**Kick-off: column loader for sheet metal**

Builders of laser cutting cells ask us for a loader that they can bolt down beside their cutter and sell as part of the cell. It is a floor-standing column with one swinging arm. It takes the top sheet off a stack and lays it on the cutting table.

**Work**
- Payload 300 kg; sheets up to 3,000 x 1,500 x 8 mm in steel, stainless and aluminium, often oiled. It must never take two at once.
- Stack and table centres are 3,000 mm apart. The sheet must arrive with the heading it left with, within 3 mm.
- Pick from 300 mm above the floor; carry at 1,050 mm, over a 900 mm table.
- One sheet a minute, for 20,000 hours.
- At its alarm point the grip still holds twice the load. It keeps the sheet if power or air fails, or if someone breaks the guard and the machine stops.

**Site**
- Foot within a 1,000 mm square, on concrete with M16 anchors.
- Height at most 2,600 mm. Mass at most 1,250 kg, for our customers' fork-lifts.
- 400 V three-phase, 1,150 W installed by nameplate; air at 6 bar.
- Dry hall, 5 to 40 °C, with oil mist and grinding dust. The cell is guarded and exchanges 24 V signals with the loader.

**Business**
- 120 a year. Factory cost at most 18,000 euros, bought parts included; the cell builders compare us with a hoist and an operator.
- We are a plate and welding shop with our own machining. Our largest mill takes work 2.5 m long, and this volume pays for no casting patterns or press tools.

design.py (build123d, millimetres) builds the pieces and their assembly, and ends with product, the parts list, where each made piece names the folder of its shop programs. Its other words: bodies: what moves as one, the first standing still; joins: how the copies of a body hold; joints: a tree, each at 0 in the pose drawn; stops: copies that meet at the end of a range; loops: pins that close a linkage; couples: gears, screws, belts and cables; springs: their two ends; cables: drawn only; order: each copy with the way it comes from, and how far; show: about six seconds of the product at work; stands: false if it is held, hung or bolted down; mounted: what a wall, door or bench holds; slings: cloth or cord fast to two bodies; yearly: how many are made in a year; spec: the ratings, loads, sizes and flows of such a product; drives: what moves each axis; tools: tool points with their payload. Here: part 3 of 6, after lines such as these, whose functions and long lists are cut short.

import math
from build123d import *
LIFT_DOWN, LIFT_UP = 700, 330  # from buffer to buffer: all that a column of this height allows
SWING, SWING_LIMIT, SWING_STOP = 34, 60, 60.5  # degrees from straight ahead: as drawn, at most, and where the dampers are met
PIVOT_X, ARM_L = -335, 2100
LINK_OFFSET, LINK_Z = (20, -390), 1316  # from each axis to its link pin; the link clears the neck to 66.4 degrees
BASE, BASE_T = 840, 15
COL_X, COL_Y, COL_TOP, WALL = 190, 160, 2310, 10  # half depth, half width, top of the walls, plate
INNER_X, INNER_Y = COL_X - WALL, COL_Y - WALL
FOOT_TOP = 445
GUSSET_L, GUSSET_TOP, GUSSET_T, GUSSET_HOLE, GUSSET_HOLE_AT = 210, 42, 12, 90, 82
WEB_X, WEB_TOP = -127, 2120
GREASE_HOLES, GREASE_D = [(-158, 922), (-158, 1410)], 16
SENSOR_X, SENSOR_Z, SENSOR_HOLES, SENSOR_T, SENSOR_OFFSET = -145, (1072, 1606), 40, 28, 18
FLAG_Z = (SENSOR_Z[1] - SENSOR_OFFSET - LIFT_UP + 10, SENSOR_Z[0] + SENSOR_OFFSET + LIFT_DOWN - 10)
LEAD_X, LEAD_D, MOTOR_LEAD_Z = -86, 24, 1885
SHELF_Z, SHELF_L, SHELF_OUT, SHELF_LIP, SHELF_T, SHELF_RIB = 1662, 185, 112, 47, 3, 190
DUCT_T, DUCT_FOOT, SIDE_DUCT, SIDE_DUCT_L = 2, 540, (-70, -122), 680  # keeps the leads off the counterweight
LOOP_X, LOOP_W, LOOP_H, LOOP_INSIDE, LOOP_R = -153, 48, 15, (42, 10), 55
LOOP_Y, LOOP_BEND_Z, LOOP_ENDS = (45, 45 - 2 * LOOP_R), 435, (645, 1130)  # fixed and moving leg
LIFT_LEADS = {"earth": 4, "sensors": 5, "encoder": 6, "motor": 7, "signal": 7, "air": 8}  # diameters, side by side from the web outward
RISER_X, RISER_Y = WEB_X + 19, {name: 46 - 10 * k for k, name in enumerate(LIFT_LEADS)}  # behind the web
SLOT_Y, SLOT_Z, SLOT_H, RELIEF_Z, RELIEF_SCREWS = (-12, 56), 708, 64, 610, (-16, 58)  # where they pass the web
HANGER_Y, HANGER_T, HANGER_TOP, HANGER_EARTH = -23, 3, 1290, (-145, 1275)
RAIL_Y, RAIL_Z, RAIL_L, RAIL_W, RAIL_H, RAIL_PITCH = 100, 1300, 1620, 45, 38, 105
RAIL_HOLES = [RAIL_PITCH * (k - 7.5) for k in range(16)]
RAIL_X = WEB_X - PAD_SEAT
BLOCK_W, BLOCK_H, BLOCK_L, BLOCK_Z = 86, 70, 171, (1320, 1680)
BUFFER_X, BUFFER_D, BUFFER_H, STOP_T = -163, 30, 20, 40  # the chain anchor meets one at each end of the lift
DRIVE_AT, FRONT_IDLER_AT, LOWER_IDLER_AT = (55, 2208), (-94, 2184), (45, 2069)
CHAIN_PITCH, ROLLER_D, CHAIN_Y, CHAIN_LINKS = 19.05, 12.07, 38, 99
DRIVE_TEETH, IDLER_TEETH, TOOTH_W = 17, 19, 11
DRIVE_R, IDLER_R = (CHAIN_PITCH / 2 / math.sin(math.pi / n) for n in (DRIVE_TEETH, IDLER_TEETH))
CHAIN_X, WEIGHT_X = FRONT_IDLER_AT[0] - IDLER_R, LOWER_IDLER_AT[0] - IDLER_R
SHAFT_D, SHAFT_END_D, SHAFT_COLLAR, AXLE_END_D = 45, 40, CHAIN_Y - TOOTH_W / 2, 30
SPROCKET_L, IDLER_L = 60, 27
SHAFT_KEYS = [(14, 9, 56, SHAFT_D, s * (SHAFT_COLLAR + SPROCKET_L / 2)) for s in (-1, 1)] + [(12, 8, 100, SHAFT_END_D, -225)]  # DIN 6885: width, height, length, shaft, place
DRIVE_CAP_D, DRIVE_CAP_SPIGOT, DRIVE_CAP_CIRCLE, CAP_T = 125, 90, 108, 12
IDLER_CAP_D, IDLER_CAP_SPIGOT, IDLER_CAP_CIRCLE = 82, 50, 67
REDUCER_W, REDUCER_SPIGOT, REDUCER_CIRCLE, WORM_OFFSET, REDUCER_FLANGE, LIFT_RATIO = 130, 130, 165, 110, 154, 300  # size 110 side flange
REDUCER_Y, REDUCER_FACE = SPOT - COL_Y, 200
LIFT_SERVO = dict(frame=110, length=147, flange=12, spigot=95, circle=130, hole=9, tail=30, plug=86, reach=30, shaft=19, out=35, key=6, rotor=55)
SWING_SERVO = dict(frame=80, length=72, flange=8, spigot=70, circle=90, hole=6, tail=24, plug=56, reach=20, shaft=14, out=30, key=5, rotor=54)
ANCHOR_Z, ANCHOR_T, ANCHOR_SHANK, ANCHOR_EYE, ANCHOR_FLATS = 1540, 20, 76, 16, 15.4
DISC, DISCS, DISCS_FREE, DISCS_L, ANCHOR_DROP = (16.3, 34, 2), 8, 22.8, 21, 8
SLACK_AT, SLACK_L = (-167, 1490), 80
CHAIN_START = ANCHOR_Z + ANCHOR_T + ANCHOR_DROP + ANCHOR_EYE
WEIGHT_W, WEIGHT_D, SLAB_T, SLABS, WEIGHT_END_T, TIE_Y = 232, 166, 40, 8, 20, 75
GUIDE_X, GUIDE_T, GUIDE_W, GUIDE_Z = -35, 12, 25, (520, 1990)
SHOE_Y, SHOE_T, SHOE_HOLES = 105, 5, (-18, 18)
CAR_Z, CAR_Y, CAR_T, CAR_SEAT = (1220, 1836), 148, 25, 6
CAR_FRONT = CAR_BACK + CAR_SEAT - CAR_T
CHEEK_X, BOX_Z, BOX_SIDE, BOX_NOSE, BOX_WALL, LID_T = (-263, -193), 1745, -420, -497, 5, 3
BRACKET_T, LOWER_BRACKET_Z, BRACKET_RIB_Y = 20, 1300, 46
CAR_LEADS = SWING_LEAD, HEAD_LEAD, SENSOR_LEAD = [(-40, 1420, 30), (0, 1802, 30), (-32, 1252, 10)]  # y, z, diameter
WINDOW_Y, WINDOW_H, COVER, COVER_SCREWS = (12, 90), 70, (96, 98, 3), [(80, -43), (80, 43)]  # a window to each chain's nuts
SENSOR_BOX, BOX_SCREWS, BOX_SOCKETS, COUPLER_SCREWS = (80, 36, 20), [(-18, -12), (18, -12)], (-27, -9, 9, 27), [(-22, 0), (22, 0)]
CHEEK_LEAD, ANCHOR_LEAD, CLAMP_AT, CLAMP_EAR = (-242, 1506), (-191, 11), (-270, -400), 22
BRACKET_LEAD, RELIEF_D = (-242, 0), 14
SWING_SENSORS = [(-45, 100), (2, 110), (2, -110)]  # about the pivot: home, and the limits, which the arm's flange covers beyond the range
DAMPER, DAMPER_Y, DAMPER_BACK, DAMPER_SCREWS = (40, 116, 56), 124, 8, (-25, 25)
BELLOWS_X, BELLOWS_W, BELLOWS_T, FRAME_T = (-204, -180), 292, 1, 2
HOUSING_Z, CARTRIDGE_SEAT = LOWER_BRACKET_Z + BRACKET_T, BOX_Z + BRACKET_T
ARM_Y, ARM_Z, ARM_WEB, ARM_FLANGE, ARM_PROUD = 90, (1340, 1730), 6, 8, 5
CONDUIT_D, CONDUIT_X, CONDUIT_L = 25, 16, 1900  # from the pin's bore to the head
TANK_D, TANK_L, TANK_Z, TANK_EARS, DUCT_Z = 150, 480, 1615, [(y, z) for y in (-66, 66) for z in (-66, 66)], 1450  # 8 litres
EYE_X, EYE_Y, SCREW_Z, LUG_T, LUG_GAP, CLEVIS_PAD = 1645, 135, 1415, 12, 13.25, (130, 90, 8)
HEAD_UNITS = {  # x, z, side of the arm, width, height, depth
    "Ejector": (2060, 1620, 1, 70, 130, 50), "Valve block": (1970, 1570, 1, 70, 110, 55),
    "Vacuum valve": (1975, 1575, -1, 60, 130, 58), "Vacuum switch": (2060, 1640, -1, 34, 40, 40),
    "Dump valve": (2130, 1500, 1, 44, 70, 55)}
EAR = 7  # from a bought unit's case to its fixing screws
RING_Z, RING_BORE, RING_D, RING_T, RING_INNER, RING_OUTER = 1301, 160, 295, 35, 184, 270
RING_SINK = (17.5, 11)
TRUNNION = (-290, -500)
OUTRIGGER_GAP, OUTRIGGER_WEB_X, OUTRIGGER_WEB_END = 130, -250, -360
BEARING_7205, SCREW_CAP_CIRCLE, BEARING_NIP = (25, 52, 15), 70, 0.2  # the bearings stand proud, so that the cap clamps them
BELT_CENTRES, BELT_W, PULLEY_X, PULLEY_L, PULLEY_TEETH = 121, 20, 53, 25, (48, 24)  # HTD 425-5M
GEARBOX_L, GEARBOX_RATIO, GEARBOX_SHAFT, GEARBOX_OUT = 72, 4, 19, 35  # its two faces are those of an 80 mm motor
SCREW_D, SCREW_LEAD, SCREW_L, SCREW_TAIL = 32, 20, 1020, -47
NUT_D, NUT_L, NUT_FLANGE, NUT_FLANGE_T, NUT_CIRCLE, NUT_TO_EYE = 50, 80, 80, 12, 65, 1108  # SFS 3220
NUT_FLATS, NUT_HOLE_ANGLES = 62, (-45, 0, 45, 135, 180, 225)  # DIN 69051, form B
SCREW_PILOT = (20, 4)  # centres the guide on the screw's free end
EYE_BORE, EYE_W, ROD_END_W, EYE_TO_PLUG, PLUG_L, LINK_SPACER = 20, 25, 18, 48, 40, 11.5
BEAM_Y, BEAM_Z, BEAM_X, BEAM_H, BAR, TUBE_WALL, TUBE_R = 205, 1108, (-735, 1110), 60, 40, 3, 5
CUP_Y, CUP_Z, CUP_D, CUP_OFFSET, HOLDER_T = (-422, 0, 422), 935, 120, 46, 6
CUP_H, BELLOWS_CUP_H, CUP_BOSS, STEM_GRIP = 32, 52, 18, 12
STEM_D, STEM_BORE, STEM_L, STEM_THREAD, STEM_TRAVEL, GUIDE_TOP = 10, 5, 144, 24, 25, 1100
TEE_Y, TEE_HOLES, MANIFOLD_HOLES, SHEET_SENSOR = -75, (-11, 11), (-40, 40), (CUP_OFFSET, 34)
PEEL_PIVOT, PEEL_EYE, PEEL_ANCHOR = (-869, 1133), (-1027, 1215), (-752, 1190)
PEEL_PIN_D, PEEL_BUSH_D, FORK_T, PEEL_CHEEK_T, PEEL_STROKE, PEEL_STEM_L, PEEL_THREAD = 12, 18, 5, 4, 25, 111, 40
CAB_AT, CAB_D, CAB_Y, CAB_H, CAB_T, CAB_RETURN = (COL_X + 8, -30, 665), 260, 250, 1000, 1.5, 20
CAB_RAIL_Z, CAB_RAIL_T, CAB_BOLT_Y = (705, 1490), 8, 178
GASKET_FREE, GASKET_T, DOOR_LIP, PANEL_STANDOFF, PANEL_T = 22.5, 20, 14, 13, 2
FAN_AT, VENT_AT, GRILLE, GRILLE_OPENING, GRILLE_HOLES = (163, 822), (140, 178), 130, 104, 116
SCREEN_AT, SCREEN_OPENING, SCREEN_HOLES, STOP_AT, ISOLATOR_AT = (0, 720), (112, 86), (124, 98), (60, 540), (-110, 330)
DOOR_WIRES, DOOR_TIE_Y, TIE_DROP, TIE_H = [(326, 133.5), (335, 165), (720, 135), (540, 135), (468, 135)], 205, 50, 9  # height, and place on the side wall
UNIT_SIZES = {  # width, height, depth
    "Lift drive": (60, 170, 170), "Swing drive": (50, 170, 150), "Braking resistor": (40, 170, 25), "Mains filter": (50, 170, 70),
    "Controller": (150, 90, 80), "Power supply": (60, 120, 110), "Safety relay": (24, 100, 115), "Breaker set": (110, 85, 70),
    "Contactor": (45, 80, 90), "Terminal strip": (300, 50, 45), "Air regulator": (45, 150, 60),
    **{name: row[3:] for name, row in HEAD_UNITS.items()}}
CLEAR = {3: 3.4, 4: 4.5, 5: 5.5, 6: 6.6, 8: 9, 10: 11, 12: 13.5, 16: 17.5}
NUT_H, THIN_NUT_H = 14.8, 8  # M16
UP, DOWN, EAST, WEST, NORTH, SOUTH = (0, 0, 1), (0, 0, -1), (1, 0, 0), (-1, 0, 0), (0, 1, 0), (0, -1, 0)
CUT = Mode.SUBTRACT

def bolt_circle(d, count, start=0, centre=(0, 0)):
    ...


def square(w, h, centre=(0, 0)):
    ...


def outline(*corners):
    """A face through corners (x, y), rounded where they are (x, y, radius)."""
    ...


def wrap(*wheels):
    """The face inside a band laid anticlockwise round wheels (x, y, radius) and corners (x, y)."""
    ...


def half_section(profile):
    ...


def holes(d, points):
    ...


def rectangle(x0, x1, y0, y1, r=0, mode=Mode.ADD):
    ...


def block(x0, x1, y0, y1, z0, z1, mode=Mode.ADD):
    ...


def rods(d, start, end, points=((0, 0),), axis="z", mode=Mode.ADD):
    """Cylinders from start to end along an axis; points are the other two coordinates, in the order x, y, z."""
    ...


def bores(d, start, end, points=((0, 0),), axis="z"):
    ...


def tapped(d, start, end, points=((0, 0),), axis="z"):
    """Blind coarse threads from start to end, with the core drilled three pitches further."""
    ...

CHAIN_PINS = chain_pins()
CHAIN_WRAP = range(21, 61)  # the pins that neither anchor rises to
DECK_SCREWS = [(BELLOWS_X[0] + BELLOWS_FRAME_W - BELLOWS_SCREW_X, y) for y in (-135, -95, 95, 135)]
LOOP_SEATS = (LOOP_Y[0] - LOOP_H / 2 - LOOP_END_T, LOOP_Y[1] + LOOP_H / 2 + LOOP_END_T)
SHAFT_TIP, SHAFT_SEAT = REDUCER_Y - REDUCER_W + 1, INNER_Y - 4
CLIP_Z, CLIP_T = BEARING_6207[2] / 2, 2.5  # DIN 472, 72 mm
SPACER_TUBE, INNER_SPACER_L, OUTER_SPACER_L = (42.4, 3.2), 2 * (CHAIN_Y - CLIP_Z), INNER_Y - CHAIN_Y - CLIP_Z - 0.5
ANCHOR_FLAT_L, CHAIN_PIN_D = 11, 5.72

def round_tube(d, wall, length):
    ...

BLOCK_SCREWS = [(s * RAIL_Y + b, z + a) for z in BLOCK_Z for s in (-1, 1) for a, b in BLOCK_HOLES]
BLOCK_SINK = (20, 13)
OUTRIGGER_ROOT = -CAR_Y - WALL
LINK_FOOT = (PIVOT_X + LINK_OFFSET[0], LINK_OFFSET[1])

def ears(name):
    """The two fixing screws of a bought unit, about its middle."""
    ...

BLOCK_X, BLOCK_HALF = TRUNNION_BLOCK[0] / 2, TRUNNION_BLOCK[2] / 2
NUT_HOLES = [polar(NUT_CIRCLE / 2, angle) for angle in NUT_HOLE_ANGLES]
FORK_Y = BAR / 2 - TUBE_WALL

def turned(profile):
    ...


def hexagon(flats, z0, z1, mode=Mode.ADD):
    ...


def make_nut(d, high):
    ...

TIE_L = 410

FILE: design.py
def chain_links(pins, inner):
    """A length of 12B-1 chain through pins (x, y); inner and outer links take turns, and the first is inner if inner is 1."""
    links = [((a[0] + b[0]) / 2, (a[1] + b[1]) / 2, math.degrees(math.atan2(b[1] - a[1], b[0] - a[0]))) for a, b in zip(pins, pins[1:])]
    with BuildPart() as p:
        rods(CHAIN_PIN_D, -11, 11, pins)
        if inner:
            rods(ROLLER_D, -5.85, 5.85, pins)
        for row, inside, outside in ((links[1 - inner::2], 5.85, 7.7), (links[inner::2], 7.8, 9.6)):
            if row:
                with BuildSketch(Plane.XY.offset(inside), Plane.XY.offset(-outside)):
                    with Locations(*[Location((x, y, 0), angle) for x, y, angle in row]):
                        SlotCenterToCenter(CHAIN_PITCH, 16)
                extrude(amount=outside - inside)
    return p.part


def make_chain():
    return chain_links([CHAIN_PINS[k] for k in CHAIN_WRAP], 1)


def make_connecting_link():
    return chain_links([(0, 0), (0, CHAIN_PITCH)], 0)


def make_bellows(low, high, pleats, stiffened=()):
    (front, back), length, cloth = BELLOWS_X, high - low, 2.5
    fold = [(back - cloth if k % 2 else front, BELLOWS_T + k * (length - 2 * BELLOWS_T) / (2 * pleats)) for k in range(2 * pleats + 1)]
    with BuildPart() as p:
        with BuildSketch(Plane.XZ):
            add(outline((front, 0), (back, 0), (back, BELLOWS_T), *[(x + cloth, z) for x, z in fold], (back, length - BELLOWS_T), (back, length),
                        (front, length), *reversed(fold)))
        extrude(amount=BELLOWS_W / 2, both=True)
        for _, z in (fold[2 * k] for k in stiffened):
            block(front - 2, front + 2, -BELLOWS_W / 2, BELLOWS_W / 2, z - 2.5, z + 2.5)
    return p.part


WORM = (-WORM_OFFSET, REDUCER_W / 2)


def make_reducer_case():
    with BuildPart() as p:
        with BuildSketch(Plane.XY.offset(10)):
            rectangle(-148, 116, -103, 103, 14)
        extrude(amount=REDUCER_W - 20)
        for x0, x1 in ((-153, -95), (80, 123)):
            for s in (-1, 1):
                block(x0, x1, s * 62, s * 111, 5, REDUCER_W - 5)
        for face_x, into in ((-153, 14), (123, -14)):
            bores(12, face_x, face_x + into, square(170, REDUCER_W - 32, (0, REDUCER_W / 2)), "x")  # in the feet, unused
        for x in range(-67, 70, 30):
            block(x - 4, x + 4, 102, 109, 10, REDUCER_W - 10)  # cooling ribs
        rods(REDUCER_FACE, 0, REDUCER_W - 2)
        rods(REDUCER_SPIGOT - 0.05, -8, 0)
        rods(85, -103, 15 - REDUCER_FLANGE, [WORM], "y")
        block(WORM[0] - 55, WORM[0] + 55, -REDUCER_FLANGE, 15 - REDUCER_FLANGE, WORM[1] - 55, WORM[1] + 55)
        bores(60.1, -8, REDUCER_W)
        bores(181, WORM[1] - 20, WORM[1] + 20)
        bores(40.1, -REDUCER_FLANGE, 90, [WORM], "y")
        bores(LIFT_SERVO["spigot"] + 0.05, -REDUCER_FLANGE, 5 - REDUCER_FLANGE, [WORM], "y")
        bores(8, -REDUCER_FLANGE, 15 - REDUCER_FLANGE, bolt_circle(LIFT_SERVO["circle"], 4, 45, WORM), "y")
        bores(10, 0, 18, bolt_circle(REDUCER_CIRCLE, 4, 45))
        bores(9, REDUCER_W - 16, REDUCER_W, bolt_circle(REDUCER_CIRCLE, 8, 22.5))
    return p.part


def make_reducer_output():
    with BuildPart() as p:
        rods(60, 0, REDUCER_W)
        rods(178, WORM[1] - 19, WORM[1] + 19)
        bores(SHAFT_END_D, 0, REDUCER_W)
        block(0, SHAFT_END_D / 2 + 3.3, -6, 6, 0, REDUCER_W, CUT)
    return p.part


def keyed_shaft(d, start, end, key):
    rods(d, start, end)
    block(0, d / 2 + key / 2 - 0.5, -key / 2, key / 2, end - 23, end - 1)


def motor_socket(size):
    bores(size["shaft"], 0, size["out"] + 2)
    block(0, size["shaft"] / 2 + size["key"] / 2 - 0.2, -size["key"] / 2, size["key"] / 2, 0, size["out"] + 2, CUT)


def make_reducer_input():
    with BuildPart() as p:
        rods(40, 6, REDUCER_FLANGE + 89)
        motor_socket(LIFT_SERVO)
    return p.part


def make_gearbox_case():
    size = SWING_SERVO
    with BuildPart() as p:
        with BuildSketch():
            RectangleRounded(size["frame"], size["frame"], 6)
            holes(CLEAR[5], bolt_circle(size["circle"], 4, 45))
        extrude(amount=-GEARBOX_L)
        rods(size["spigot"], 0, 3)
        bores(size["spigot"] + 0.05, -GEARBOX_L, 4 - GEARBOX_L)
        bores(30.1, -GEARBOX_L, -8)
        bores(40.1, 12 - GEARBOX_L, -8)
        bores(GEARBOX_SHAFT + 0.05, -8, 3)
    return p.part


def make_gearbox_output():
    with BuildPart() as p:
        rods(40, -34, -8.1)
        keyed_shaft(GEARBOX_SHAFT, -10, GEARBOX_OUT, 6)
    return p.part


def make_gearbox_input():
    with BuildPart() as p:
        rods(30, 5, 13)
        rods(40, 12.1, GEARBOX_L - 34.1)
        motor_socket(SWING_SERVO)
    return p.part


def make_servo_case(size):
    half, length, notch = size["frame"] / 2, size["length"], size["circle"] / 2 * math.sqrt(0.5) - size["hole"]
    with BuildPart() as p:
        with BuildSketch():
            RectangleRounded(2 * half, 2 * half, 6)
            holes(size["hole"], bolt_circle(size["circle"], 4, 45))
        extrude(amount=-size["flange"])
        block(-half, half, -notch, notch, -length, -size["flange"])
        block(-notch, notch, -half, half, -length, -size["flange"])
        with Locations((0, 0, -(length + size["flange"]) / 2)), PolarLocations(half, 4), GridLocations(0, 1.2 * notch, 1, 2):
            Box(6, notch / 4, length - size["flange"] - 16, mode=CUT)  # cooling grooves
        rods(1.5 * half, -length - size["tail"], -length)  # brake and encoder
        rods(size["spigot"], 0, 3)
        with Locations((-half - size["reach"] / 2, 0, -size["plug"])):
            Cone(9, 0.3 * half + 2, size["reach"], rotation=(0, 90, 0))  # power and brake plug
        rods(14, -half - size["reach"] / 3, 0, [(0, -length - size["tail"] / 2)], "x")  # encoder plug
        bores(size["rotor"] + 0.2, 20 - length, -20)
        bores(size["shaft"] + 0.05, -length, 3)
    return p.part


def make_servo_rotor(size):
    with BuildPart() as p:
        keyed_shaft(size["shaft"], 1 - size["length"], size["out"], size["key"])
        rods(size["rotor"], 20.1 - size["length"], -20.1)
    return p.part


SENSOR_NOSE = CHEEK_X[1] + 4 - SENSOR_X


SENSOR_SCREWS, SENSOR_WEB = [(0, s * SENSOR_HOLES / 2) for s in (-1, 1)], 10


def make_limit_sensor():
    with BuildPart() as p:
        with BuildSketch():
            RectangleRounded(40, 56, 3)
        extrude(amount=SENSOR_T)
        rods(18, SENSOR_NOSE, -15, [(SENSOR_OFFSET, SENSOR_T / 2)], "x")
        bores(CLEAR[5], 0, SENSOR_T, SENSOR_SCREWS)
        bores(10, 0, SENSOR_WEB, SENSOR_SCREWS)
        bores(10, SENSOR_T - SENSOR_WEB, SENSOR_T, SENSOR_SCREWS)
    return p.part


PROXIMITY_L = 66


def make_proximity_sensor(length=PROXIMITY_L):
    return turned([(0, 0), (12, 0, 0.5), (12, length), (7, length), (6, length + 6), (0, length + 6)])


BOX_SOCKET_L = 6


def make_sensor_box():
    w, h, t = SENSOR_BOX
    with BuildPart() as p:
        with BuildSketch():
            RectangleRounded(w, h, 3)
            holes(CLEAR[5], BOX_SCREWS)
        extrude(amount=t)
        bores(10, t - 3, t, BOX_SCREWS)
        rods(10, t, t + BOX_SOCKET_L, [(x, 0) for x in BOX_SOCKETS])
        rods(7, h / 2, h / 2 + BOX_SOCKET_L, [(s * 4, CAR_FRONT - BRACKET_LEAD[0]) for s in (-1, 1)], "y")
    return p.part


COUPLER_T, LEAD_PAIR = 24, 4.5


def make_head_coupler():
    with BuildPart() as p:
        with BuildSketch():
            RectangleRounded(58, 32, 4)
            holes(CLEAR[5], COUPLER_SCREWS)
        extrude(amount=4)
        rods(HEAD_LEAD[2] - 1, -CAR_T, COUPLER_T)
        bores(HEAD_LEAD[2] - 4, -CAR_T, 0)
    return p.part


def make_conduit():
    return round_tube(CONDUIT_D - 0.2, 1.8, CONDUIT_L)  # EN 60423: 24.6 to 25; it slides into hub and pin


SCREW_SHOULDER, SCREW_KEY = PULLEY_X + PULLEY_L, (8, 7, 20)
SCREW_END = SCREW_SHOULDER + SCREW_L


def make_ball_screw():
    with BuildPart() as p:
        revolve(half_section([(0, SCREW_TAIL), (24, SCREW_TAIL, 1), (24, 2 - BLOCK_X), (BEARING_7205[0], 2 - BLOCK_X),
                              (BEARING_7205[0], SCREW_SHOULDER), (SCREW_D, SCREW_SHOULDER),
                              (SCREW_D, SCREW_END, 1), (0, SCREW_END)]), Axis.Z)
        rods(SCREW_PILOT[0] - 0.04, SCREW_END, SCREW_END + SCREW_PILOT[1] - 0.5)
        tapped(8, SCREW_END + SCREW_PILOT[1], SCREW_END - 12)
        with BuildSketch(Plane.YZ.offset(BEARING_7205[0] / 2 - 4)):
            with Locations((0, PULLEY_X + PULLEY_L / 2)):
                SlotOverall(SCREW_KEY[2], SCREW_KEY[0], rotation=90)
        extrude(amount=6, mode=CUT)
    return p.part


def make_shaft_lock_nut():
    with BuildPart() as p:
        revolve(half_section([(24, 0), (32, 0), (32, 1), (38, 1), (38, 12, 0.5), (24, 12)]), Axis.Z)
        with PolarLocations(19, 4):
            Box(4, 5, 24, mode=CUT)
    return p.part

def make_ball_nut():
    with BuildPart() as p:
        revolve(half_section([(SCREW_D + 0.05, 0), (NUT_FLANGE, 0, 1), (NUT_FLANGE, NUT_FLANGE_T), (NUT_D, NUT_FLANGE_T), (NUT_D, NUT_L, 1),
                              (SCREW_D + 0.05, NUT_L)]), Axis.Z)
        bores(CLEAR[8], 0, NUT_FLANGE_T, NUT_HOLES)
        for s in (-1, 1):
            block(-NUT_FLANGE, NUT_FLANGE, s * NUT_FLATS / 2, s * NUT_FLANGE, 0, NUT_FLANGE_T, CUT)
    return p.part


PULLEY_R = [5 * n / 2 / math.pi - 0.57 for n in PULLEY_TEETH]


def pulley(k, bore, key, depth):
    with BuildSketch() as s:
        Circle(PULLEY_R[k])
        holes(3.2, bolt_circle(2 * PULLEY_R[k] - 1.2, PULLEY_TEETH[k]))
        Circle(bore / 2, mode=CUT)
        rectangle(0, bore / 2 + depth, -key / 2, key / 2, mode=CUT)
    return s.sketch


def make_screw_pulley():
    with BuildPart() as p:
        extrude(pulley(0, BEARING_7205[0], SCREW_KEY[0], 3.3), PULLEY_L)
        with BuildSketch(Plane.XY, Plane.XY.offset(PULLEY_L - 1.5)):
            Circle(PULLEY_R[0] + 3)
            Circle(PULLEY_R[0] - 6, mode=CUT)
        extrude(amount=1.5)
    return p.part


def make_motor_pulley():
    with BuildPart() as p:
        extrude(pulley(1, GEARBOX_SHAFT, 6, 2.8), PULLEY_L)
        bores(4, 0, -20, [(0, PULLEY_L / 2)], "x")
    return p.part


def make_belt():
    with BuildPart() as p:
        with BuildSketch():
            add(wrap((0, 0, PULLEY_R[0] + 1.8), (BELT_CENTRES, 0, PULLEY_R[1] + 1.8)))
            add(wrap((0, 0, PULLEY_R[0]), (BELT_CENTRES, 0, PULLEY_R[1])), mode=CUT)
        extrude(amount=BELT_W)
    return p.part


ROD_END_L = 78


def make_rod_end():
    with BuildPart() as p:
        rods(50, -ROD_END_W / 2, ROD_END_W / 2)
        rods(20, 22, ROD_END_L, axis="x")
        Sphere(17.53, mode=CUT)
    return p.part


def make_rod_end_ball():
    with BuildPart() as p:
        Sphere(17.5)
        Box(40, 40, EYE_W, mode=Mode.INTERSECT)
        bores(EYE_BORE, -EYE_W, EYE_W)
    return p.part


def make_wrist_inner():
    with BuildPart() as p:
        revolve(half_section([(RING_BORE, 0, 1), (220, 0), (220, 10), (235, RING_T / 2), (220, RING_T - 10), (220, RING_T), (RING_BORE, RING_T, 1)]),
                Axis.Z)
        bores(CLEAR[10], 0, RING_T, bolt_circle(RING_INNER, 12, 15))
        bores(RING_SINK[0], RING_T - RING_SINK[1], RING_T, bolt_circle(RING_INNER, 12, 15))
    return p.part


def make_wrist_outer():
    with BuildPart() as p:
        revolve(half_section([(220.1, 0), (RING_D, 0, 1), (RING_D, RING_T, 1), (220.1, RING_T), (220.1, RING_T - 10), (235.1, RING_T / 2),
                              (220.1, 10)]), Axis.Z)
        bores(CLEAR[10], 0, RING_T, bolt_circle(RING_OUTER, 12, 15))
        bores(RING_SINK[0], 0, RING_SINK[1], bolt_circle(RING_OUTER, 12, 15))
    return p.part


TANK_FRONT = 40


def make_reservoir():
    with BuildPart() as p:
        rods(TANK_D, TANK_FRONT - TANK_L, TANK_FRONT)
        fillet(p.edges().filter_by(GeomType.CIRCLE), 25)
        with BuildSketch():
            RectangleRounded(152, 152, 8)
            holes(CLEAR[6], TANK_EARS)
        extrude(amount=4)
        bores(TANK_D - 4, TANK_FRONT - TANK_L + 20, TANK_FRONT - 20)
        rods(20, TANK_FRONT, TANK_FRONT + 15, [(-25, 0), (25, 0)])
        bores(7, 0, TANK_FRONT + 15, [(-25, 0), (25, 0)])
    return p.part


def make_unit(name):
    """A cased unit on two ears, with a row of sockets at the top and bottom of its face and a window between."""
    w, h, d = UNIT_SIZES[name]
    with BuildPart() as p:
        with BuildSketch():
            RectangleRounded(w, h, 2)
        extrude(amount=d - 6)
        with BuildSketch():
            RectangleRounded(14, h + 4 * EAR, 3)
            holes(CLEAR[5 if name in HEAD_UNITS else 4], ears(name))
        extrude(amount=4)
        for s in (-1, 1):
            block(3 - w / 2, w / 2 - 3, s * (h / 2 - 3), s * (h / 2 - 14), d - 6, d)
        block(-w / 4, w / 4, -h / 8, h / 8, d - 7, d - 6, CUT)
    return p.part


def make_manifold():
    with BuildPart() as p:
        block(-15, 15, -32, 32, 0, 34)
        block(-8, 8, -48, 48, 0, 4)
        bores(CLEAR[5], 0, 4, [(0, y) for y in MANIFOLD_HOLES])
        bores(10, -28, 28, [(0, 22)], "y")
        bores(7, 22, 34)
        bores(5, -15, 0, [(y, 22) for y in (-20, 0, 20)], "x")
        bores(5, 0, 15, [(y, 22) for y in (-20, 0)], "x")
    return p.part


TEE_PORT = 14


def make_hose_tee():
    with BuildPart() as p:
        block(-15, 15, -6, 6, 0, 4)
        rods(12, 4, 26)
        rods(11, -16, 16, [(0, TEE_PORT)], "y")
        bores(CLEAR[3], 0, 4, [(x, 0) for x in TEE_HOLES])
        bores(4, -16, 16, [(0, TEE_PORT)], "y")
        bores(5, TEE_PORT, 26)
    return p.part


VALVE_PORT, VALVE_ENDS, SOCKET = 26, (-18, 24), (6, 12)  # push-in sockets for 6 mm hose


def make_cup_valve():
    with BuildPart() as p:
        hexagon(14, 0, 14)
        rods(14, 14, 36)
        rods(8, 36, 45)
        rods(12, *VALVE_ENDS, [(0, VALVE_PORT)], "y")
        bores(STEM_D, 0, STEM_GRIP)
        bores(STEM_BORE, 0, VALVE_PORT + 3)
        bores(4, *VALVE_ENDS, [(0, VALVE_PORT)], "y")
        for y in VALVE_ENDS:
            bores(SOCKET[0], y, y - math.copysign(SOCKET[1], y), [(0, VALVE_PORT)], "y")
    return p.part


def make_port_plug():
    return turned([(0, -SOCKET[1]), (SOCKET[0], -SOCKET[1], 0.5), (SOCKET[0], 0), (9, 0), (9, 6, 0.5), (0, 6)])


def make_flat_cup():
    return turned([(CUP_D - 5, 0), (CUP_D, 0), (CUP_D, 2), (94, 19), (88, CUP_H, 4), (8, CUP_H), (8, 14), (76, 14)])


def make_bellows_cup():
    return turned([(100, 0), (106, 0), (106, 3), (88, 15), (108, 30), (108, 35), (82, BELLOWS_CUP_H), (8, BELLOWS_CUP_H), (8, 45), (78, 45), (98, 32),
                   (78, 15)])


def make_cup_plate():
    return turned([(6, 0), (70, 0), (70, 4, 1), (34, 6), (24, CUP_BOSS, 1), (STEM_D, CUP_BOSS), (STEM_D, CUP_BOSS - STEM_GRIP),
                   (6, CUP_BOSS - STEM_GRIP)])


PEEL_SPAN, PEEL_PORTS = math.dist(PEEL_ANCHOR, PEEL_EYE), (43, 152)


def make_peel_barrel():
    with BuildPart() as p:
        revolve(half_section([(0, 28), (46, 28, 2), (46, 58), (42, 58), (42, 140), (46, 140), (46, 165, 2), (28, 165), (28, 178), (16.05, 178),
                              (16.05, 140), (40, 140), (40, 120 - PEEL_STROKE), (0, 120 - PEEL_STROKE)]), Axis.Z)
        half = FORK_Y - FORK_T - 0.2
        rods(22, -half, half, axis="y")
        block(-10, 10, -half, half, 0, 28)
        bores(PEEL_PIN_D + 0.05, -half, half, axis="y")
    return p.part


def make_peel_rod():
    with BuildPart() as p:
        rods(39.95, 120, 140)
        rods(16, 140, PEEL_SPAN)
        hexagon(19, PEEL_SPAN - 36, PEEL_SPAN - 28)
        rods(24, 0.2 - BAR / 2, BAR / 2 - 0.2, [(0, PEEL_SPAN)], "y")
        bores(PEEL_PIN_D + 0.05, -BAR, BAR, [(0, PEEL_SPAN)], "y")
    return p.part


def make_tube_insert(h):
    w, high = BAR - 2 * TUBE_WALL, h - 2 * TUBE_WALL
    with BuildPart() as p:
        with BuildSketch():
            RectangleRounded(BAR, h, TUBE_R)
        extrude(amount=3)
        with BuildSketch():
            RectangleRounded(w, high, TUBE_R - TUBE_WALL)
            Rectangle(w - 5, high - 5, mode=CUT)
        extrude(amount=-12)
    return p.part


FAN_DEPTH, VENT_DEPTH = 22, 12


def make_grille(depth):
    with BuildPart() as p:
        with BuildSketch():
            RectangleRounded(GRILLE, GRILLE, 3)
        extrude(amount=10)
        block(1 - GRILLE_OPENING / 2, GRILLE_OPENING / 2 - 1, 1 - GRILLE_OPENING / 2, GRILLE_OPENING / 2 - 1, -depth, 0)
        bores(GRILLE_OPENING - 8, -depth, 5)
        with Locations(*[(0, 11 * k, 7.5) for k in range(-4, 5)]):
            Box(GRILLE_OPENING, 5, 5, mode=CUT)
        bores(4, 0, 9, square(GRILLE_HOLES, GRILLE_HOLES))
    return p.part


def make_touch_panel():
    with BuildPart() as p:
        with BuildSketch():
            RectangleRounded(SCREEN_HOLES[0] + 14, SCREEN_HOLES[1] + 14, 4)
        extrude(amount=11)
        block(1 - SCREEN_OPENING[0] / 2, SCREEN_OPENING[0] / 2 - 1, 1 - SCREEN_OPENING[1] / 2, SCREEN_OPENING[1] / 2 - 1, -28, 0)
        block(-48, 48, -27, 27, 10, 11, CUT)
        bores(4, 0, 9, square(*SCREEN_HOLES))
    return p.part


DEVICE_DEPTH = 30


def panel_device(*head):
    """A device for a 22 mm panel hole: its threaded neck, its contact block and the given head."""
    return turned([(0, -DEVICE_DEPTH), (19, -DEVICE_DEPTH), (19, -12), (22, -12), (22, 0), *head, (0, head[-1][1])])


def make_signal_tower():
    return panel_device((50, 0), (50, 6), (22, 22), (14, 24), (14, 58), (34, 62), (34, 82), (24, 86), (24, 94), (40, 98), (40, 255, 2))


def make_stop_button():
    return panel_device((30, 0), (30, 12), (22, 12), (22, 18), (40, 20), (40, 30, 4))


def make_reset_button():
    return panel_device((28, 0), (28, 6, 1), (20, 6), (20, 9, 1))


def make_isolator():
    return panel_device((64, 0), (64, 8, 2), (40, 8), (36, 30, 2))


def make_mains_inlet():
    return panel_device((32, 0), (32, 5), (26, 5), (26, 14, 1))


def make_guard_socket():
    return panel_device((30, 0), (30, 4), (23, 4), (23, 16, 1))


def make_air_inlet():
    return panel_device((28, 0), (28, 6), (14, 6), (14, 14, 1))


TRUNK_L = CAB_AT[0] + CAB_T + PANEL_STANDOFF + PANEL_T - INNER_X


def make_grommet(d, through):
    bore, shank, barb = d - 2.4, d - 0.6, -through
    return turned([(bore, barb - 2), (d - 1, barb - 2), (d + 1, barb), (shank, barb), (shank, 0), (d + 5, 0), (d + 5, 1.5), (bore, 1.5, 0.5)])


def make_blanking_plug():
    # keeps fingers out of the runner blocks' way
    bore, shank = GREASE_D - 2.4, GREASE_D - 0.6
    return turned([(bore, -WALL - 2), (GREASE_D - 1, -WALL - 2), (GREASE_D + 1, -WALL), (shank, -WALL), (shank, 0), (GREASE_D + 3, 0),
                   (GREASE_D + 3, 1.5, 0.5), (0, 1.5), (0, 0), (bore, 0)])


def make_slot_liner():
    w, h = SLOT_Y[1] - SLOT_Y[0], SLOT_H
    with BuildPart() as p:
        for grow, z0, z1 in ((2.5, 0, 1.5), (-0.3, -WALL, 0), (0.5, -WALL - 1, -WALL)):
            with BuildSketch(Plane.XY.offset(z0)):
                RectangleRounded(w + 2 * grow, h + 2 * grow, 10 + grow)
                RectangleRounded(w - 2.4, h - 2.4, 8.8, mode=CUT)
            extrude(amount=z1 - z0)
    return p.part


RELIEF_T = 17


def make_relief_block():
    with BuildPart() as p:
        block(RELIEF_SCREWS[0] - 7, RELIEF_SCREWS[1] + 7, -10, 10, 0, RELIEF_T)
        for name, d in LIFT_LEADS.items():
            bores(d + 0.2, -10, 10, [(RISER_Y[name], RISER_X - WEB_X - WALL)], "y")
        bores(5, 0, RELIEF_T, [(y, 0) for y in RELIEF_SCREWS])
    return p.part


def make_cable_clamp():
    with BuildPart() as p:
        block(-15, 28, -7, 7, 0, 3)
        with BuildSketch(Plane.XZ):
            rectangle(-15, 15, 0, 15, 3)
        extrude(amount=7, both=True)
        for d, x in ((LIFT_LEADS["motor"], 4), (LIFT_LEADS["encoder"], -4)):
            bores(d + 0.2, -7, 7, [(x, 6)], "y")
        bores(CLEAR[5], 0, 3, [(CLAMP_EAR, 0)])
    return p.part


def make_cable_tie():
    # on its self-adhesive mount; the loop is drawn for the thickest wire
    with BuildPart() as p:
        block(-9.5, 9.5, -9.5, 9.5, 0, 3)
        rods(12.4, -2, 2, [(0, TIE_H)], "y")
        bores(9.4, -2, 2, [(0, TIE_H)], "y")
    return p.part


def make_earth_stud():
    return turned([(0, 0), (5, 0), (5, 12, 0.6), (0, 12)])


def make_earth_lug():
    with BuildPart() as p:
        rods(10, 0, 1)
        block(0, 9, -2, 2, 0, 1)
        rods(5, 8, 18, [(0, 2.6)], "x")
        bores(5.3, 0, 1)
    return p.part


def make_door_gasket():
    # a hollow bulb, as the shut door squeezes it, by 2.5 mm; that takes about 40 N at each latch
    outside, inside, wall = (2 * CAB_Y - 7, CAB_H - 7), (2 * (CAB_Y - CAB_RETURN) - 2, CAB_H - 2 * CAB_RETURN), 1
    with BuildPart() as p:
        with BuildSketch():
            RectangleRounded(*outside, 4)
            Rectangle(*inside, mode=CUT)
        extrude(amount=GASKET_T)
        with BuildSketch(Plane.XY.offset(wall)):
            RectangleRounded(*[size - 2 * wall for size in outside], 4 - wall)
            Rectangle(*[size + 2 * wall for size in inside], mode=CUT)
        extrude(amount=GASKET_T - 2 * wall, mode=CUT)
        bores(2, -outside[1] / 2, wall - outside[1] / 2, [(0, GASKET_T / 2)], "y")  # vent
    return p.part


KNUCKLE_D, KNUCKLE_L, HINGE_PIN_L = 12, 30, 22


def make_hinge_pin():
    with BuildPart() as p:
        rods(KNUCKLE_D, 0, KNUCKLE_L)
        block(-25, -1, -KNUCKLE_D / 2, 3 - KNUCKLE_D / 2, 0, KNUCKLE_L)
        rods(6, KNUCKLE_L, KNUCKLE_L + HINGE_PIN_L)
    return p.part


def make_hinge_socket():
    with BuildPart() as p:
        rods(KNUCKLE_D, KNUCKLE_L, 2 * KNUCKLE_L)
        block(1, 19, -KNUCKLE_D / 2, 3 - KNUCKLE_D / 2, KNUCKLE_L + 1, 2 * KNUCKLE_L)
        bores(6.1, KNUCKLE_L, KNUCKLE_L + HINGE_PIN_L + 1)
    return p.part


LATCH_GRIP, CAM_T, CAM_RAMP = GASKET_T + 2 * CAB_T, 6, 4


def make_latch_body():
    return turned([(14.1, -18), (22, -18, 0.5), (22, 0), (28, 0), (28, 5, 1), (20, 5), (20, -3), (14.1, -3)])


def make_latch_insert():
    with BuildPart() as p:
        revolve(half_section([(0, -LATCH_GRIP), (14, -LATCH_GRIP), (14, -3), (19, -3), (19, -1), (5, -1), (5, 4), (0, 4)]), Axis.Z)
        block(-6.5, 6.5, -1, 1, -1, 3)
        block(-4, 4, -4, 4, 0.2 - LATCH_GRIP - CAM_T, -LATCH_GRIP)
        bores(6, -LATCH_GRIP - CAM_T, 10 - LATCH_GRIP)
    return p.part


def make_latch_cam():
    with BuildPart() as p:
        with BuildSketch(Plane.YZ):
            add(outline((-13, 0), (13, 0), (13, CAM_T - CAM_RAMP), (3, CAM_T), (-3, CAM_T), (-13, CAM_T - CAM_RAMP)))  # ramps draw the door in
        extrude(amount=-35)
        rods(20, 0, CAM_T)
        block(-4.05, 4.05, -4.05, 4.05, 0, CAM_T, CUT)
    return p.part


PANEL_NUT_H = 5


def make_panel_nut():
    return make_nut(22, PANEL_NUT_H)


# ---------------------------------------------------------------- putting it together
# Screws on what turns or swings are set with thread locker, and the threads of the cup stems with sealant.

PLACES, BODIES, JOINS = {}, {}, []


def at(x, y, z, axis=UP, across=None):
    """The place of a piece whose z lies along axis and whose x lies along across."""
    return Plane((x, y, z), across or (NORTH if abs(axis[0]) > 0.9 else EAST), axis).location


def side(y, x=0, z=0):
    """A plate drawn in x and z, with its thickness from y toward -y."""
    return at(x, y, z, SOUTH)


def face(x, y=0, z=0):
    """A plate drawn in y and z, with its thickness from x toward +x."""
    return at(x, y, z, EAST)


def turn(degrees):
    return Rot(0, 0, degrees)


def point(frame, *p):
    return [round(v, 3) for v in (frame * Pos(*p)).position]


def direction(frame, way):
    return [round(v, 6) for v in (frame * Pos(*way)).position - frame.position]


class Stage:
    """A sub-assembly: it places copies in its own frame, and keeps their order, bodies and joins."""

    def __init__(self, name, body, frame=Location()):
        self.name, self.body, self.frame, self.steps = name, body, frame, []

    def step(self, copies, way, travel=None, then=None):
        if isinstance(way, str):
            self.steps.append({"put": copies, "in_place": way})
        elif then:
            self.steps.append({"put": copies, "path": [direction(self.frame, move) for move in (Vector(way) * travel, *then)]})
        else:
            self.steps.append({"put": copies, "from": direction(self.frame, way), "travel": travel})

    def place(self, piece, body, place):
        PLACES.setdefault(piece, []).append(self.frame * place)
        copy = f"{piece}-{len(PLACES[piece])}"
        BODIES.setdefault(body or self.body, []).append(copy)
        return copy

    def put(self, piece, *places, way=UP, travel=400, then=None, body=None, **joins):
        copies = [self.place(piece, body, place) for place in places]
        self.step(copies, way, travel, then)
        JOINS.extend([copy, other, kind] for kind, others in joins.items() for copy in copies for other in others)
        return copies

    def unit(self, *parts, way=UP, travel=400, then=None):
        """The parts (piece, body, place) of one bought unit."""
        copies = [self.place(*part) for part in parts]
        self.step(copies, way, travel, then)
        return copies

    def fasten(self, piece, seat, points=((0, 0),), travel=70, body=None, **joins):
        """Screws or nuts on the plane z = 0 of seat, brought along its z."""
        return self.put(piece, *[seat * Pos(*p) for p in points], way=direction(seat, UP), travel=travel, body=body, **joins)

    def mount(self, stage, way, travel, then=None):
        self.steps.append({"group": stage.name, "steps": stage.steps})
        self.step(["@" + stage.name], way, travel, then)


def earth(stage, sheet, seat, t):
    stage.put("Earth stud", seat, way=direction(seat, DOWN), travel=40, press=sheet)
    stage.fasten("Earth lug", seat * Pos(0, 0, t))
    stage.fasten("Nut M5", seat * Pos(0, 0, t + 1))


ARM = at(PIVOT_X, 0, 0) * turn(180 - SWING)
WRIST = point(ARM, ARM_L, 0, 0)
FRAME = Pos(*WRIST)
EYE = point(ARM, EYE_X, EYE_Y, SCREW_Z)
DRIVE = at(*TRUNNION, SCREW_Z) * turn(math.degrees(math.atan2(EYE[1] - TRUNNION[1], EYE[0] - TRUNNION[0])))
LINK = at(*LINK_FOOT, LINK_Z) * turn(180 - SWING)
CABINET = Pos(*CAB_AT)


def drive_span(swing):
    return math.dist(TRUNNION, point(at(PIVOT_X, 0, 0) * turn(180 - swing), EYE_X, EYE_Y, 0)[:2])


SPAN = drive_span(SWING)
robot = Stage("robot", "column")

# column weldment (MAG fillet welds; the tabs are plug-welded from outside). The mast is welded and machined first, and then set on its base.
base = robot.put("Base plate", Location())
mast, halves = Stage("mast", "column"), []
for name, s in (("Drive side", -1), ("Cap side", 1)):
    half = Stage(name.lower(), "column")
    plate = half.put(name, side(s * (COL_Y - WALL / 2) + WALL / 2))
    half.put("Guide bar", at(GUIDE_X, s * (INNER_Y - GUIDE_W / 2), GUIDE_Z[0]), way=(0, -s, 0), weld=plate)
    halves.append((half, plate))
(near_half, drive_side), (far_half, cap_side) = halves
near_half.put("Side duct", *[at(0, 0, DUCT_FOOT + k * (SIDE_DUCT_L + 5)) for k in range(2)], way=NORTH, weld=drive_side)
mast.mount(near_half, SOUTH, 600)
deck = mast.put("Column deck", at(0, 0, FOOT_TOP - WALL), way=NORTH, travel=700, weld=drive_side)
guideway = Stage("guideway", "column")
web = guideway.put("Column web", face(WEB_X))
for name, s in (("Rail pad", -1), ("Datum pad", 1)):
    guideway.put(name, at(WEB_X, s * RAIL_Y, RAIL_Z, WEST, UP), way=WEST, weld=web)
LOW_STOP, HIGH_STOP = ANCHOR_Z - LIFT_DOWN - BUFFER_H, ANCHOR_Z + ANCHOR_T + LIFT_UP + BUFFER_H
guideway.put("Stop block", at(WEB_X, 0, LOW_STOP - STOP_T, UP, WEST), at(WEB_X, 0, HIGH_STOP + STOP_T, DOWN, WEST), way=WEST, weld=web)
guideway.put("Loop bracket", side(LOOP_SEATS[0]), way=WEST, weld=web)
mast.mount(guideway, NORTH, 700)
back = mast.put("Column back", face(INNER_X), way=EAST, weld=drive_side + deck)
front = mast.put("Column front", face(-COL_X), way=WEST, weld=drive_side + deck)
mast.mount(far_half, NORTH, 600)
robot.mount(mast, UP, 300)
JOINS += [[a[0], b[0], "weld"] for a, b in ((web, drive_side), (web, cap_side), (web, deck), (cap_side, back), (cap_side, front), (cap_side, deck),
                                            (drive_side, base), (cap_side, base), (back, base), (front, base))]
for s, plate in ((-1, drive_side), (1, cap_side)):
    robot.put("Gusset", *[at(t * (COL_X - GUSSET_T / 2) - s * GUSSET_T / 2, s * COL_Y, BASE_T, (s, 0, 0), (0, s, 0)) for t in (-1, 1)], way=(0, s, 0),
              weld=base + plate)
    for t in (-1, 1):
        robot.put("Gusset", at(t * COL_X, s * (COL_Y - GUSSET_T / 2) + t * GUSSET_T / 2, BASE_T, (0, -t, 0), (t, 0, 0)), way=(t, 0, 0),
                  weld=base + plate)
robot.put("Cabinet rail", *[face(COL_X, 0, z) for z in CAB_RAIL_Z], way=EAST, weld=back)
shelf = robot.put("Shelf", at(0, -COL_Y, SHELF_Z), way=SOUTH, weld=drive_side)
robot.put("Shelf rib", face(SHELF_L - 10, -COL_Y, SHELF_Z - SHELF_T), way=DOWN, weld=drive_side + shelf)

# rails, buffers, counterweight
deck_frame = robot.put("Deck frame", at(0, 0, FOOT_TOP), way=WEST)
robot.fasten("Button screw M5x10", at(0, 0, FOOT_TOP + FRAME_T), DECK_SCREWS, 20)
for s in (-1, 1):
    seat = at(RAIL_X, s * RAIL_Y, RAIL_Z, WEST, UP)
    robot.put("Rail", seat, way=WEST)
    robot.fasten("Cap screw M12x35", seat * Pos(0, 0, RAIL_H - 17), [(x, 0) for x in RAIL_HOLES], 120)
robot.fasten("Grommet 24", side(-COL_Y), [(LEAD_X, z) for z in (*SENSOR_Z, MOTOR_LEAD_Z)], 400, snap=drive_side)
for s, wall in ((-1, drive_side), (1, cap_side)):
    robot.put("Blanking plug", *[at(x, s * COL_Y, z, (0, s, 0)) for x, z in GREASE_HOLES], way=(0, s, 0), snap=wall)
robot.fasten("Slot liner", face(WEB_X + WALL, sum(SLOT_Y) / 2, SLOT_Z), travel=40, snap=web)
robot.fasten("Relief block", face(WEB_X + WALL, 0, RELIEF_Z), travel=40)
robot.fasten("Button screw M5x25", at(WEB_X, 0, RELIEF_Z, WEST), [(y, 0) for y in RELIEF_SCREWS])
low_buffer = robot.put("Buffer", at(BUFFER_X, 0, LOW_STOP), travel=30, then=[(-300, 0, 0)])
high_buffer = robot.put("Buffer", at(BUFFER_X, 0, HIGH_STOP, DOWN), way=DOWN, travel=30, then=[(-300, 0, 0)])
for z in BLOCK_Z:
    robot.put("Runner block", *[at(RAIL_X, s * RAIL_Y, z, WEST, UP) for s in (-1, 1)], travel=1200, body="carriage")

WEIGHT_TOP = CHAIN_PINS[-1][1] - ANCHOR_EYE - ANCHOR_SHANK + WEIGHT_END_T - 1
WEIGHT_FOOT = WEIGHT_TOP - 2 * WEIGHT_END_T - SLABS * SLAB_T
weight = Stage("counterweight", "counterweight", Pos(WEIGHT_X, 0, 0))
weight.put("Weight end", at(0, 0, WEIGHT_FOOT))
for k in range(SLABS):
    weight.put("Weight slab", at(0, 0, WEIGHT_FOOT + WEIGHT_END_T + k * SLAB_T))
weight.put("Weight end", at(0, 0, WEIGHT_TOP - WEIGHT_END_T))
TIES = [(0, -TIE_Y), (0, TIE_Y)]
weight.fasten("Tie rod", at(0, 0, (WEIGHT_TOP + WEIGHT_FOOT + TIE_L) / 2), TIES, 450)
for z, way in ((WEIGHT_TOP, UP), (WEIGHT_FOOT, DOWN)):
    weight.fasten("Lock nut M16", at(0, 0, z, way), TIES)
    for s in (-1, 1):
        seat = at(GUIDE_X - WEIGHT_X, s * SHOE_Y, z, way, (s * way[2], 0, 0))
        weight.put("Guide shoe", seat, way=way)
        weight.fasten("Cap screw M6x16", seat * Pos(0, 0, SHOE_T), [(x, 0) for x in SHOE_HOLES])


def anchor(stage, body, x, y, pin):
    bolt = Stage(f"{body} anchor {y}", body, stage.frame)
    bolt.put("Connecting link", side(y, x, pin), way="opened", linked=bolt.put("Anchor bolt", at(x, y, pin)))
    return bolt


for s in (-1, 1):
    bolt = anchor(weight, "counterweight", 0, s * CHAIN_Y, CHAIN_PINS[-1][1])
    bolt.put("Thin nut M16", at(0, s * CHAIN_Y, WEIGHT_TOP), way=DOWN, travel=80)
    weight.mount(bolt, UP, 400)
robot.mount(weight, UP, 1500)


# hoist
def phase(centre, r):
    """Where a chain roller lies on a sprocket, as a direction."""
    on = [p for p in CHAIN_PINS if abs(math.dist(p, centre) - r) < 0.01]
    x, z = on[len(on) // 2]
    return (x - centre[0]) / r, 0, (z - centre[1]) / r


idlers = []
for name, (x, z) in (("lower idler", LOWER_IDLER_AT), ("front idler", FRONT_IDLER_AT)):
    stack = Stage(f"{name}s", "column")
    stack.put("Outer spacer", at(x, -CHAIN_Y - CLIP_Z - OUTER_SPACER_L, z, NORTH))
    for k, (s, spacer) in enumerate(((-1, "Inner spacer"), (1, "Outer spacer")), 1):
        idler = Stage(f"{name} {k}", f"{name} {k}", at(x, s * CHAIN_Y, z, (0, s, 0), phase((x, z), IDLER_R)))
        wheel = idler.put("Idler sprocket", Location())
        _, outer = idler.unit(("Hoist bearing inner", "column", Pos(0, 0, -CLIP_Z)), ("Hoist bearing outer", None, Pos(0, 0, -CLIP_Z)), travel=60)
        JOINS.append([outer, wheel[0], "press"])
        idler.put("Circlip", Pos(0, 0, CLIP_Z), travel=40, snap=wheel)
        stack.mount(idler, NORTH, 60)
        stack.put(spacer, at(x, s * CHAIN_Y + CLIP_Z, z, NORTH), way=NORTH, travel=60)
        idlers.append((idler.body, (x, s * CHAIN_Y, z), wheel[0], k))
    robot.mount(stack, UP, 400)
    robot.put("Idler axle", at(x, 0, z, NORTH), way=NORTH)
    robot.put("Idler cap", at(x, COL_Y, z, NORTH), way=NORTH)
    robot.fasten("Cap screw M6x20", at(x, COL_Y + CAP_T, z, NORTH), bolt_circle(IDLER_CAP_CIRCLE, 4))

KEYWAY = phase(DRIVE_AT, DRIVE_R)
shaft = Stage("drive shaft", "drive shaft", at(DRIVE_AT[0], 0, DRIVE_AT[1], NORTH, KEYWAY))
drive_shaft = shaft.put("Drive shaft", Location())
for w, h, length, d, z in SHAFT_KEYS:
    shaft.put(f"Key {w}x{h}x{length}", at(d / 2 - h / 2 - 1, 0, z, EAST, UP), way=EAST, travel=60)
drive_sprockets = []
for s in (-1, 1):
    seat = at(0, 0, s * SHAFT_COLLAR, (0, 0, s))
    drive_sprockets += shaft.put("Drive sprocket", seat, way=(0, 0, s))
    shaft.fasten("Set screw M8x12", seat * at(SHAFT_D / 2 + 3.5 + 12, 0, (TOOTH_W + SPROCKET_L) / 2, EAST))
inner, _ = shaft.unit(("Hoist bearing inner", None, Pos(0, 0, SHAFT_SEAT)), ("Hoist bearing outer", "column", Pos(0, 0, SHAFT_SEAT)), travel=60)
JOINS.append([inner, drive_shaft[0], "press"])
robot.mount(shaft, SOUTH, 500)
seat = at(DRIVE_AT[0], COL_Y, DRIVE_AT[1], NORTH)
robot.put("Drive cap", seat, way=NORTH)
robot.fasten("Cap screw M8x20", seat * Pos(0, 0, CAP_T), bolt_circle(DRIVE_CAP_CIRCLE, 6))
robot.fasten("Button screw M8x10", seat * Pos(0, 0, 18))
REDUCER = side(REDUCER_Y, *DRIVE_AT)
LIFT_MOTOR = at(DRIVE_AT[0] + WORM[0], REDUCER_Y - WORM[1], DRIVE_AT[1] - REDUCER_FLANGE)
robot.unit(("Reducer case", None, REDUCER), ("Reducer output", "drive shaft", at(DRIVE_AT[0], REDUCER_Y, DRIVE_AT[1], SOUTH, KEYWAY)),
           ("Reducer input", "lift rotor", LIFT_MOTOR), way=SOUTH)
robot.fasten("Cap screw M10x25", at(DRIVE_AT[0], -INNER_Y, DRIVE_AT[1], NORTH), bolt_circle(REDUCER_CIRCLE, 4, 45), 40)
robot.fasten("Shaft washer", REDUCER * Pos(0, 0, REDUCER_W), body="drive shaft")
robot.fasten("Cap screw M12x25", REDUCER * Pos(0, 0, REDUCER_W + 5), body="drive shaft")
robot.unit(("Lift motor", None, LIFT_MOTOR), ("Lift rotor", "lift rotor", LIFT_MOTOR), way=DOWN, travel=60, then=[(0, -400, 0)])
robot.fasten("Cap screw M8x25", LIFT_MOTOR * at(0, 0, -LIFT_SERVO["flange"], DOWN), bolt_circle(LIFT_SERVO["circle"], 4, 45), 200)

# carriage weldment
car = Stage("carriage", "carriage")
plate = car.put("Carriage plate", face(CAR_FRONT))
chain_anchor = car.put("Chain anchor", at(0, 0, ANCHOR_Z), way=EAST, weld=plate)
hanger = car.put("Loop hanger", Location(), way=EAST, weld=plate)
lower_bracket = car.put("Lower bracket", at(PIVOT_X, 0, LOWER_BRACKET_Z), way=WEST, weld=plate)
car.put("Bracket rib", *[side(s * (BRACKET_RIB_Y + WALL / 2) + WALL / 2, CAR_FRONT, LOWER_BRACKET_Z) for s in (-1, 1)], way=DOWN,
        weld=plate + lower_bracket)
upper_bracket = car.put("Upper bracket", at(PIVOT_X, 0, BOX_Z), way=WEST, weld=plate)
cheek = car.put("Carriage cheek", side(-CAR_Y), way=SOUTH, weld=plate + upper_bracket)
car.put("Carriage cheek", side(CAR_Y + WALL), way=NORTH, weld=plate + upper_bracket)
car.put("Bracket nose", at(PIVOT_X, 0, BOX_Z), way=WEST, weld=upper_bracket)
OUTRIGGER_Z = (SCREW_Z - OUTRIGGER_GAP / 2 - WALL, SCREW_Z + OUTRIGGER_GAP / 2)
outrigger_web = car.put("Outrigger web", face(OUTRIGGER_WEB_X, 0, SCREW_Z), way=SOUTH, weld=cheek)
car.put("Outrigger bottom", at(0, 0, OUTRIGGER_Z[0]), way=SOUTH, weld=cheek + outrigger_web)
car.put("Outrigger top", at(0, 0, OUTRIGGER_Z[1]), way=SOUTH, weld=cheek + outrigger_web)
car.put("Sensor flag", at(CHEEK_X[1], OUTRIGGER_ROOT, sum(FLAG_Z) / 2, WEST, SOUTH), way=SOUTH, weld=cheek)
car.put("Cheek rib", *[at(CAR_FRONT, -CAR_Y, z) for z in OUTRIGGER_Z], way=WEST, weld=plate + cheek)
CAR_EARTH = at(HANGER_EARTH[0], HANGER_Y + HANGER_T, HANGER_EARTH[1], SOUTH, DOWN)
earth(car, hanger, CAR_EARTH, HANGER_T)
SWING_PROBES = [at(PIVOT_X + x, y, ARM_Z[0] + ARM_PROUD - 2, DOWN) for x, y in SWING_SENSORS]

for probe in SWING_PROBES:
    car.fasten("Proximity sensor", probe, travel=150)
    car.fasten("Thin nut M12x1", probe * Pos(0, 0, probe.position.Z - LOWER_BRACKET_Z), travel=100)
    car.fasten("Thin nut M12x1", probe * at(0, 0, probe.position.Z - HOUSING_Z, DOWN), travel=100)
BOX = at(CAR_FRONT, 0, SENSOR_LEAD[1], WEST, SOUTH)
car.fasten("Sensor box", BOX, travel=300)
car.fasten("Button screw M5x25", BOX * Pos(0, 0, SENSOR_BOX[2] - 3), BOX_SCREWS, 300)
car.fasten("Grommet 30", face(CAR_FRONT + CAR_T), [SWING_LEAD[:2]], 300, snap=plate)
car.fasten("Relief bush", at(*BRACKET_LEAD, HOUSING_Z), snap=lower_bracket)
car.fasten("Relief bush", at(ANCHOR_LEAD[0], 0, ANCHOR_Z + ANCHOR_T), [(0, s * ANCHOR_LEAD[1]) for s in (-1, 1)], snap=chain_anchor)
car.fasten("Grommet 24", side(OUTRIGGER_ROOT), [CHEEK_LEAD], snap=cheek)
seat = at(*CLAMP_AT, OUTRIGGER_Z[1] + WALL, UP, WEST)
car.fasten("Cable clamp", seat)
car.fasten("Button screw M5x10", seat * Pos(CLAMP_EAR, 0, 3))
robot.mount(car, WEST, 400)
robot.fasten("Cap screw M12x20", at(CAR_FRONT + BLOCK_SINK[1], 0, 0, WEST, SOUTH), [(-y, z) for y, z in BLOCK_SCREWS], 300, "carriage")
for s in (-1, 1):
    seat = at(CAR_FRONT, s * DAMPER_Y, SCREW_Z, WEST, SOUTH)
    robot.fasten("Damper", seat, travel=300, body="carriage")
    robot.fasten("Cap screw M8x20", seat * Pos(0, 0, DAMPER_BACK), [(0, y) for y in DAMPER_SCREWS], 300, "carriage")

# lift chains: each is linked to its bolt outside, the bolt is dropped into the anchor plate, and springs and nuts go on through the window
anchors = []
for k, s in enumerate((-1, 1), 1):
    name = f"chain anchor {k}"
    robot.mount(anchor(robot, name, CHAIN_X, s * CHAIN_Y, CHAIN_START), UP, 400, then=[(-300, 0, 0)])
    for piece, z, drop in (("Disc springs", ANCHOR_Z, 55), ("Nut M16", ANCHOR_Z - DISCS_L, 35), ("Thin nut M16", ANCHOR_Z - DISCS_L - NUT_H, 20)):
        robot.put(piece, at(CHAIN_X, s * CHAIN_Y, z, DOWN), way=DOWN, travel=drop, then=[(-400, 0, 0)], body=name)
    anchors.append((name, (CHAIN_X, s * CHAIN_Y, ANCHOR_Z), BODIES[name][0], BODIES[name][2]))
chains = robot.put("Lift chain", *[side(s * CHAIN_Y) for s in (-1, 1)], way="threaded")
for s in (-1, 1):
    lid = Stage(f"window cover {s}", "carriage", at(CAR_FRONT, 0, SLACK_AT[1], WEST, (0, s, 0)))
    lid.put("Window cover", Location())
    lid.fasten("Slack sensor", Pos(CHAIN_Y, 0, CAR_FRONT - SLACK_AT[0]), travel=100)
    lid.fasten("Thin nut M12x1", Pos(CHAIN_Y, 0, COVER[2]))
    lid.fasten("Thin nut M12x1", at(CHAIN_Y, 0, 0, DOWN), travel=100)
    robot.mount(lid, WEST, 400)
    robot.fasten("Button screw M5x10", lid.frame * Pos(0, 0, COVER[2]), COVER_SCREWS, 300, "carriage")
robot.put("End link", at(LOOP_X, LOOP_Y[0], LOOP_ENDS[0], UP, WEST), way=WEST)
robot.put("Energy chain", at(LOOP_X, LOOP_Y[1], LOOP_ENDS[1]), way=WEST, body="carriage")
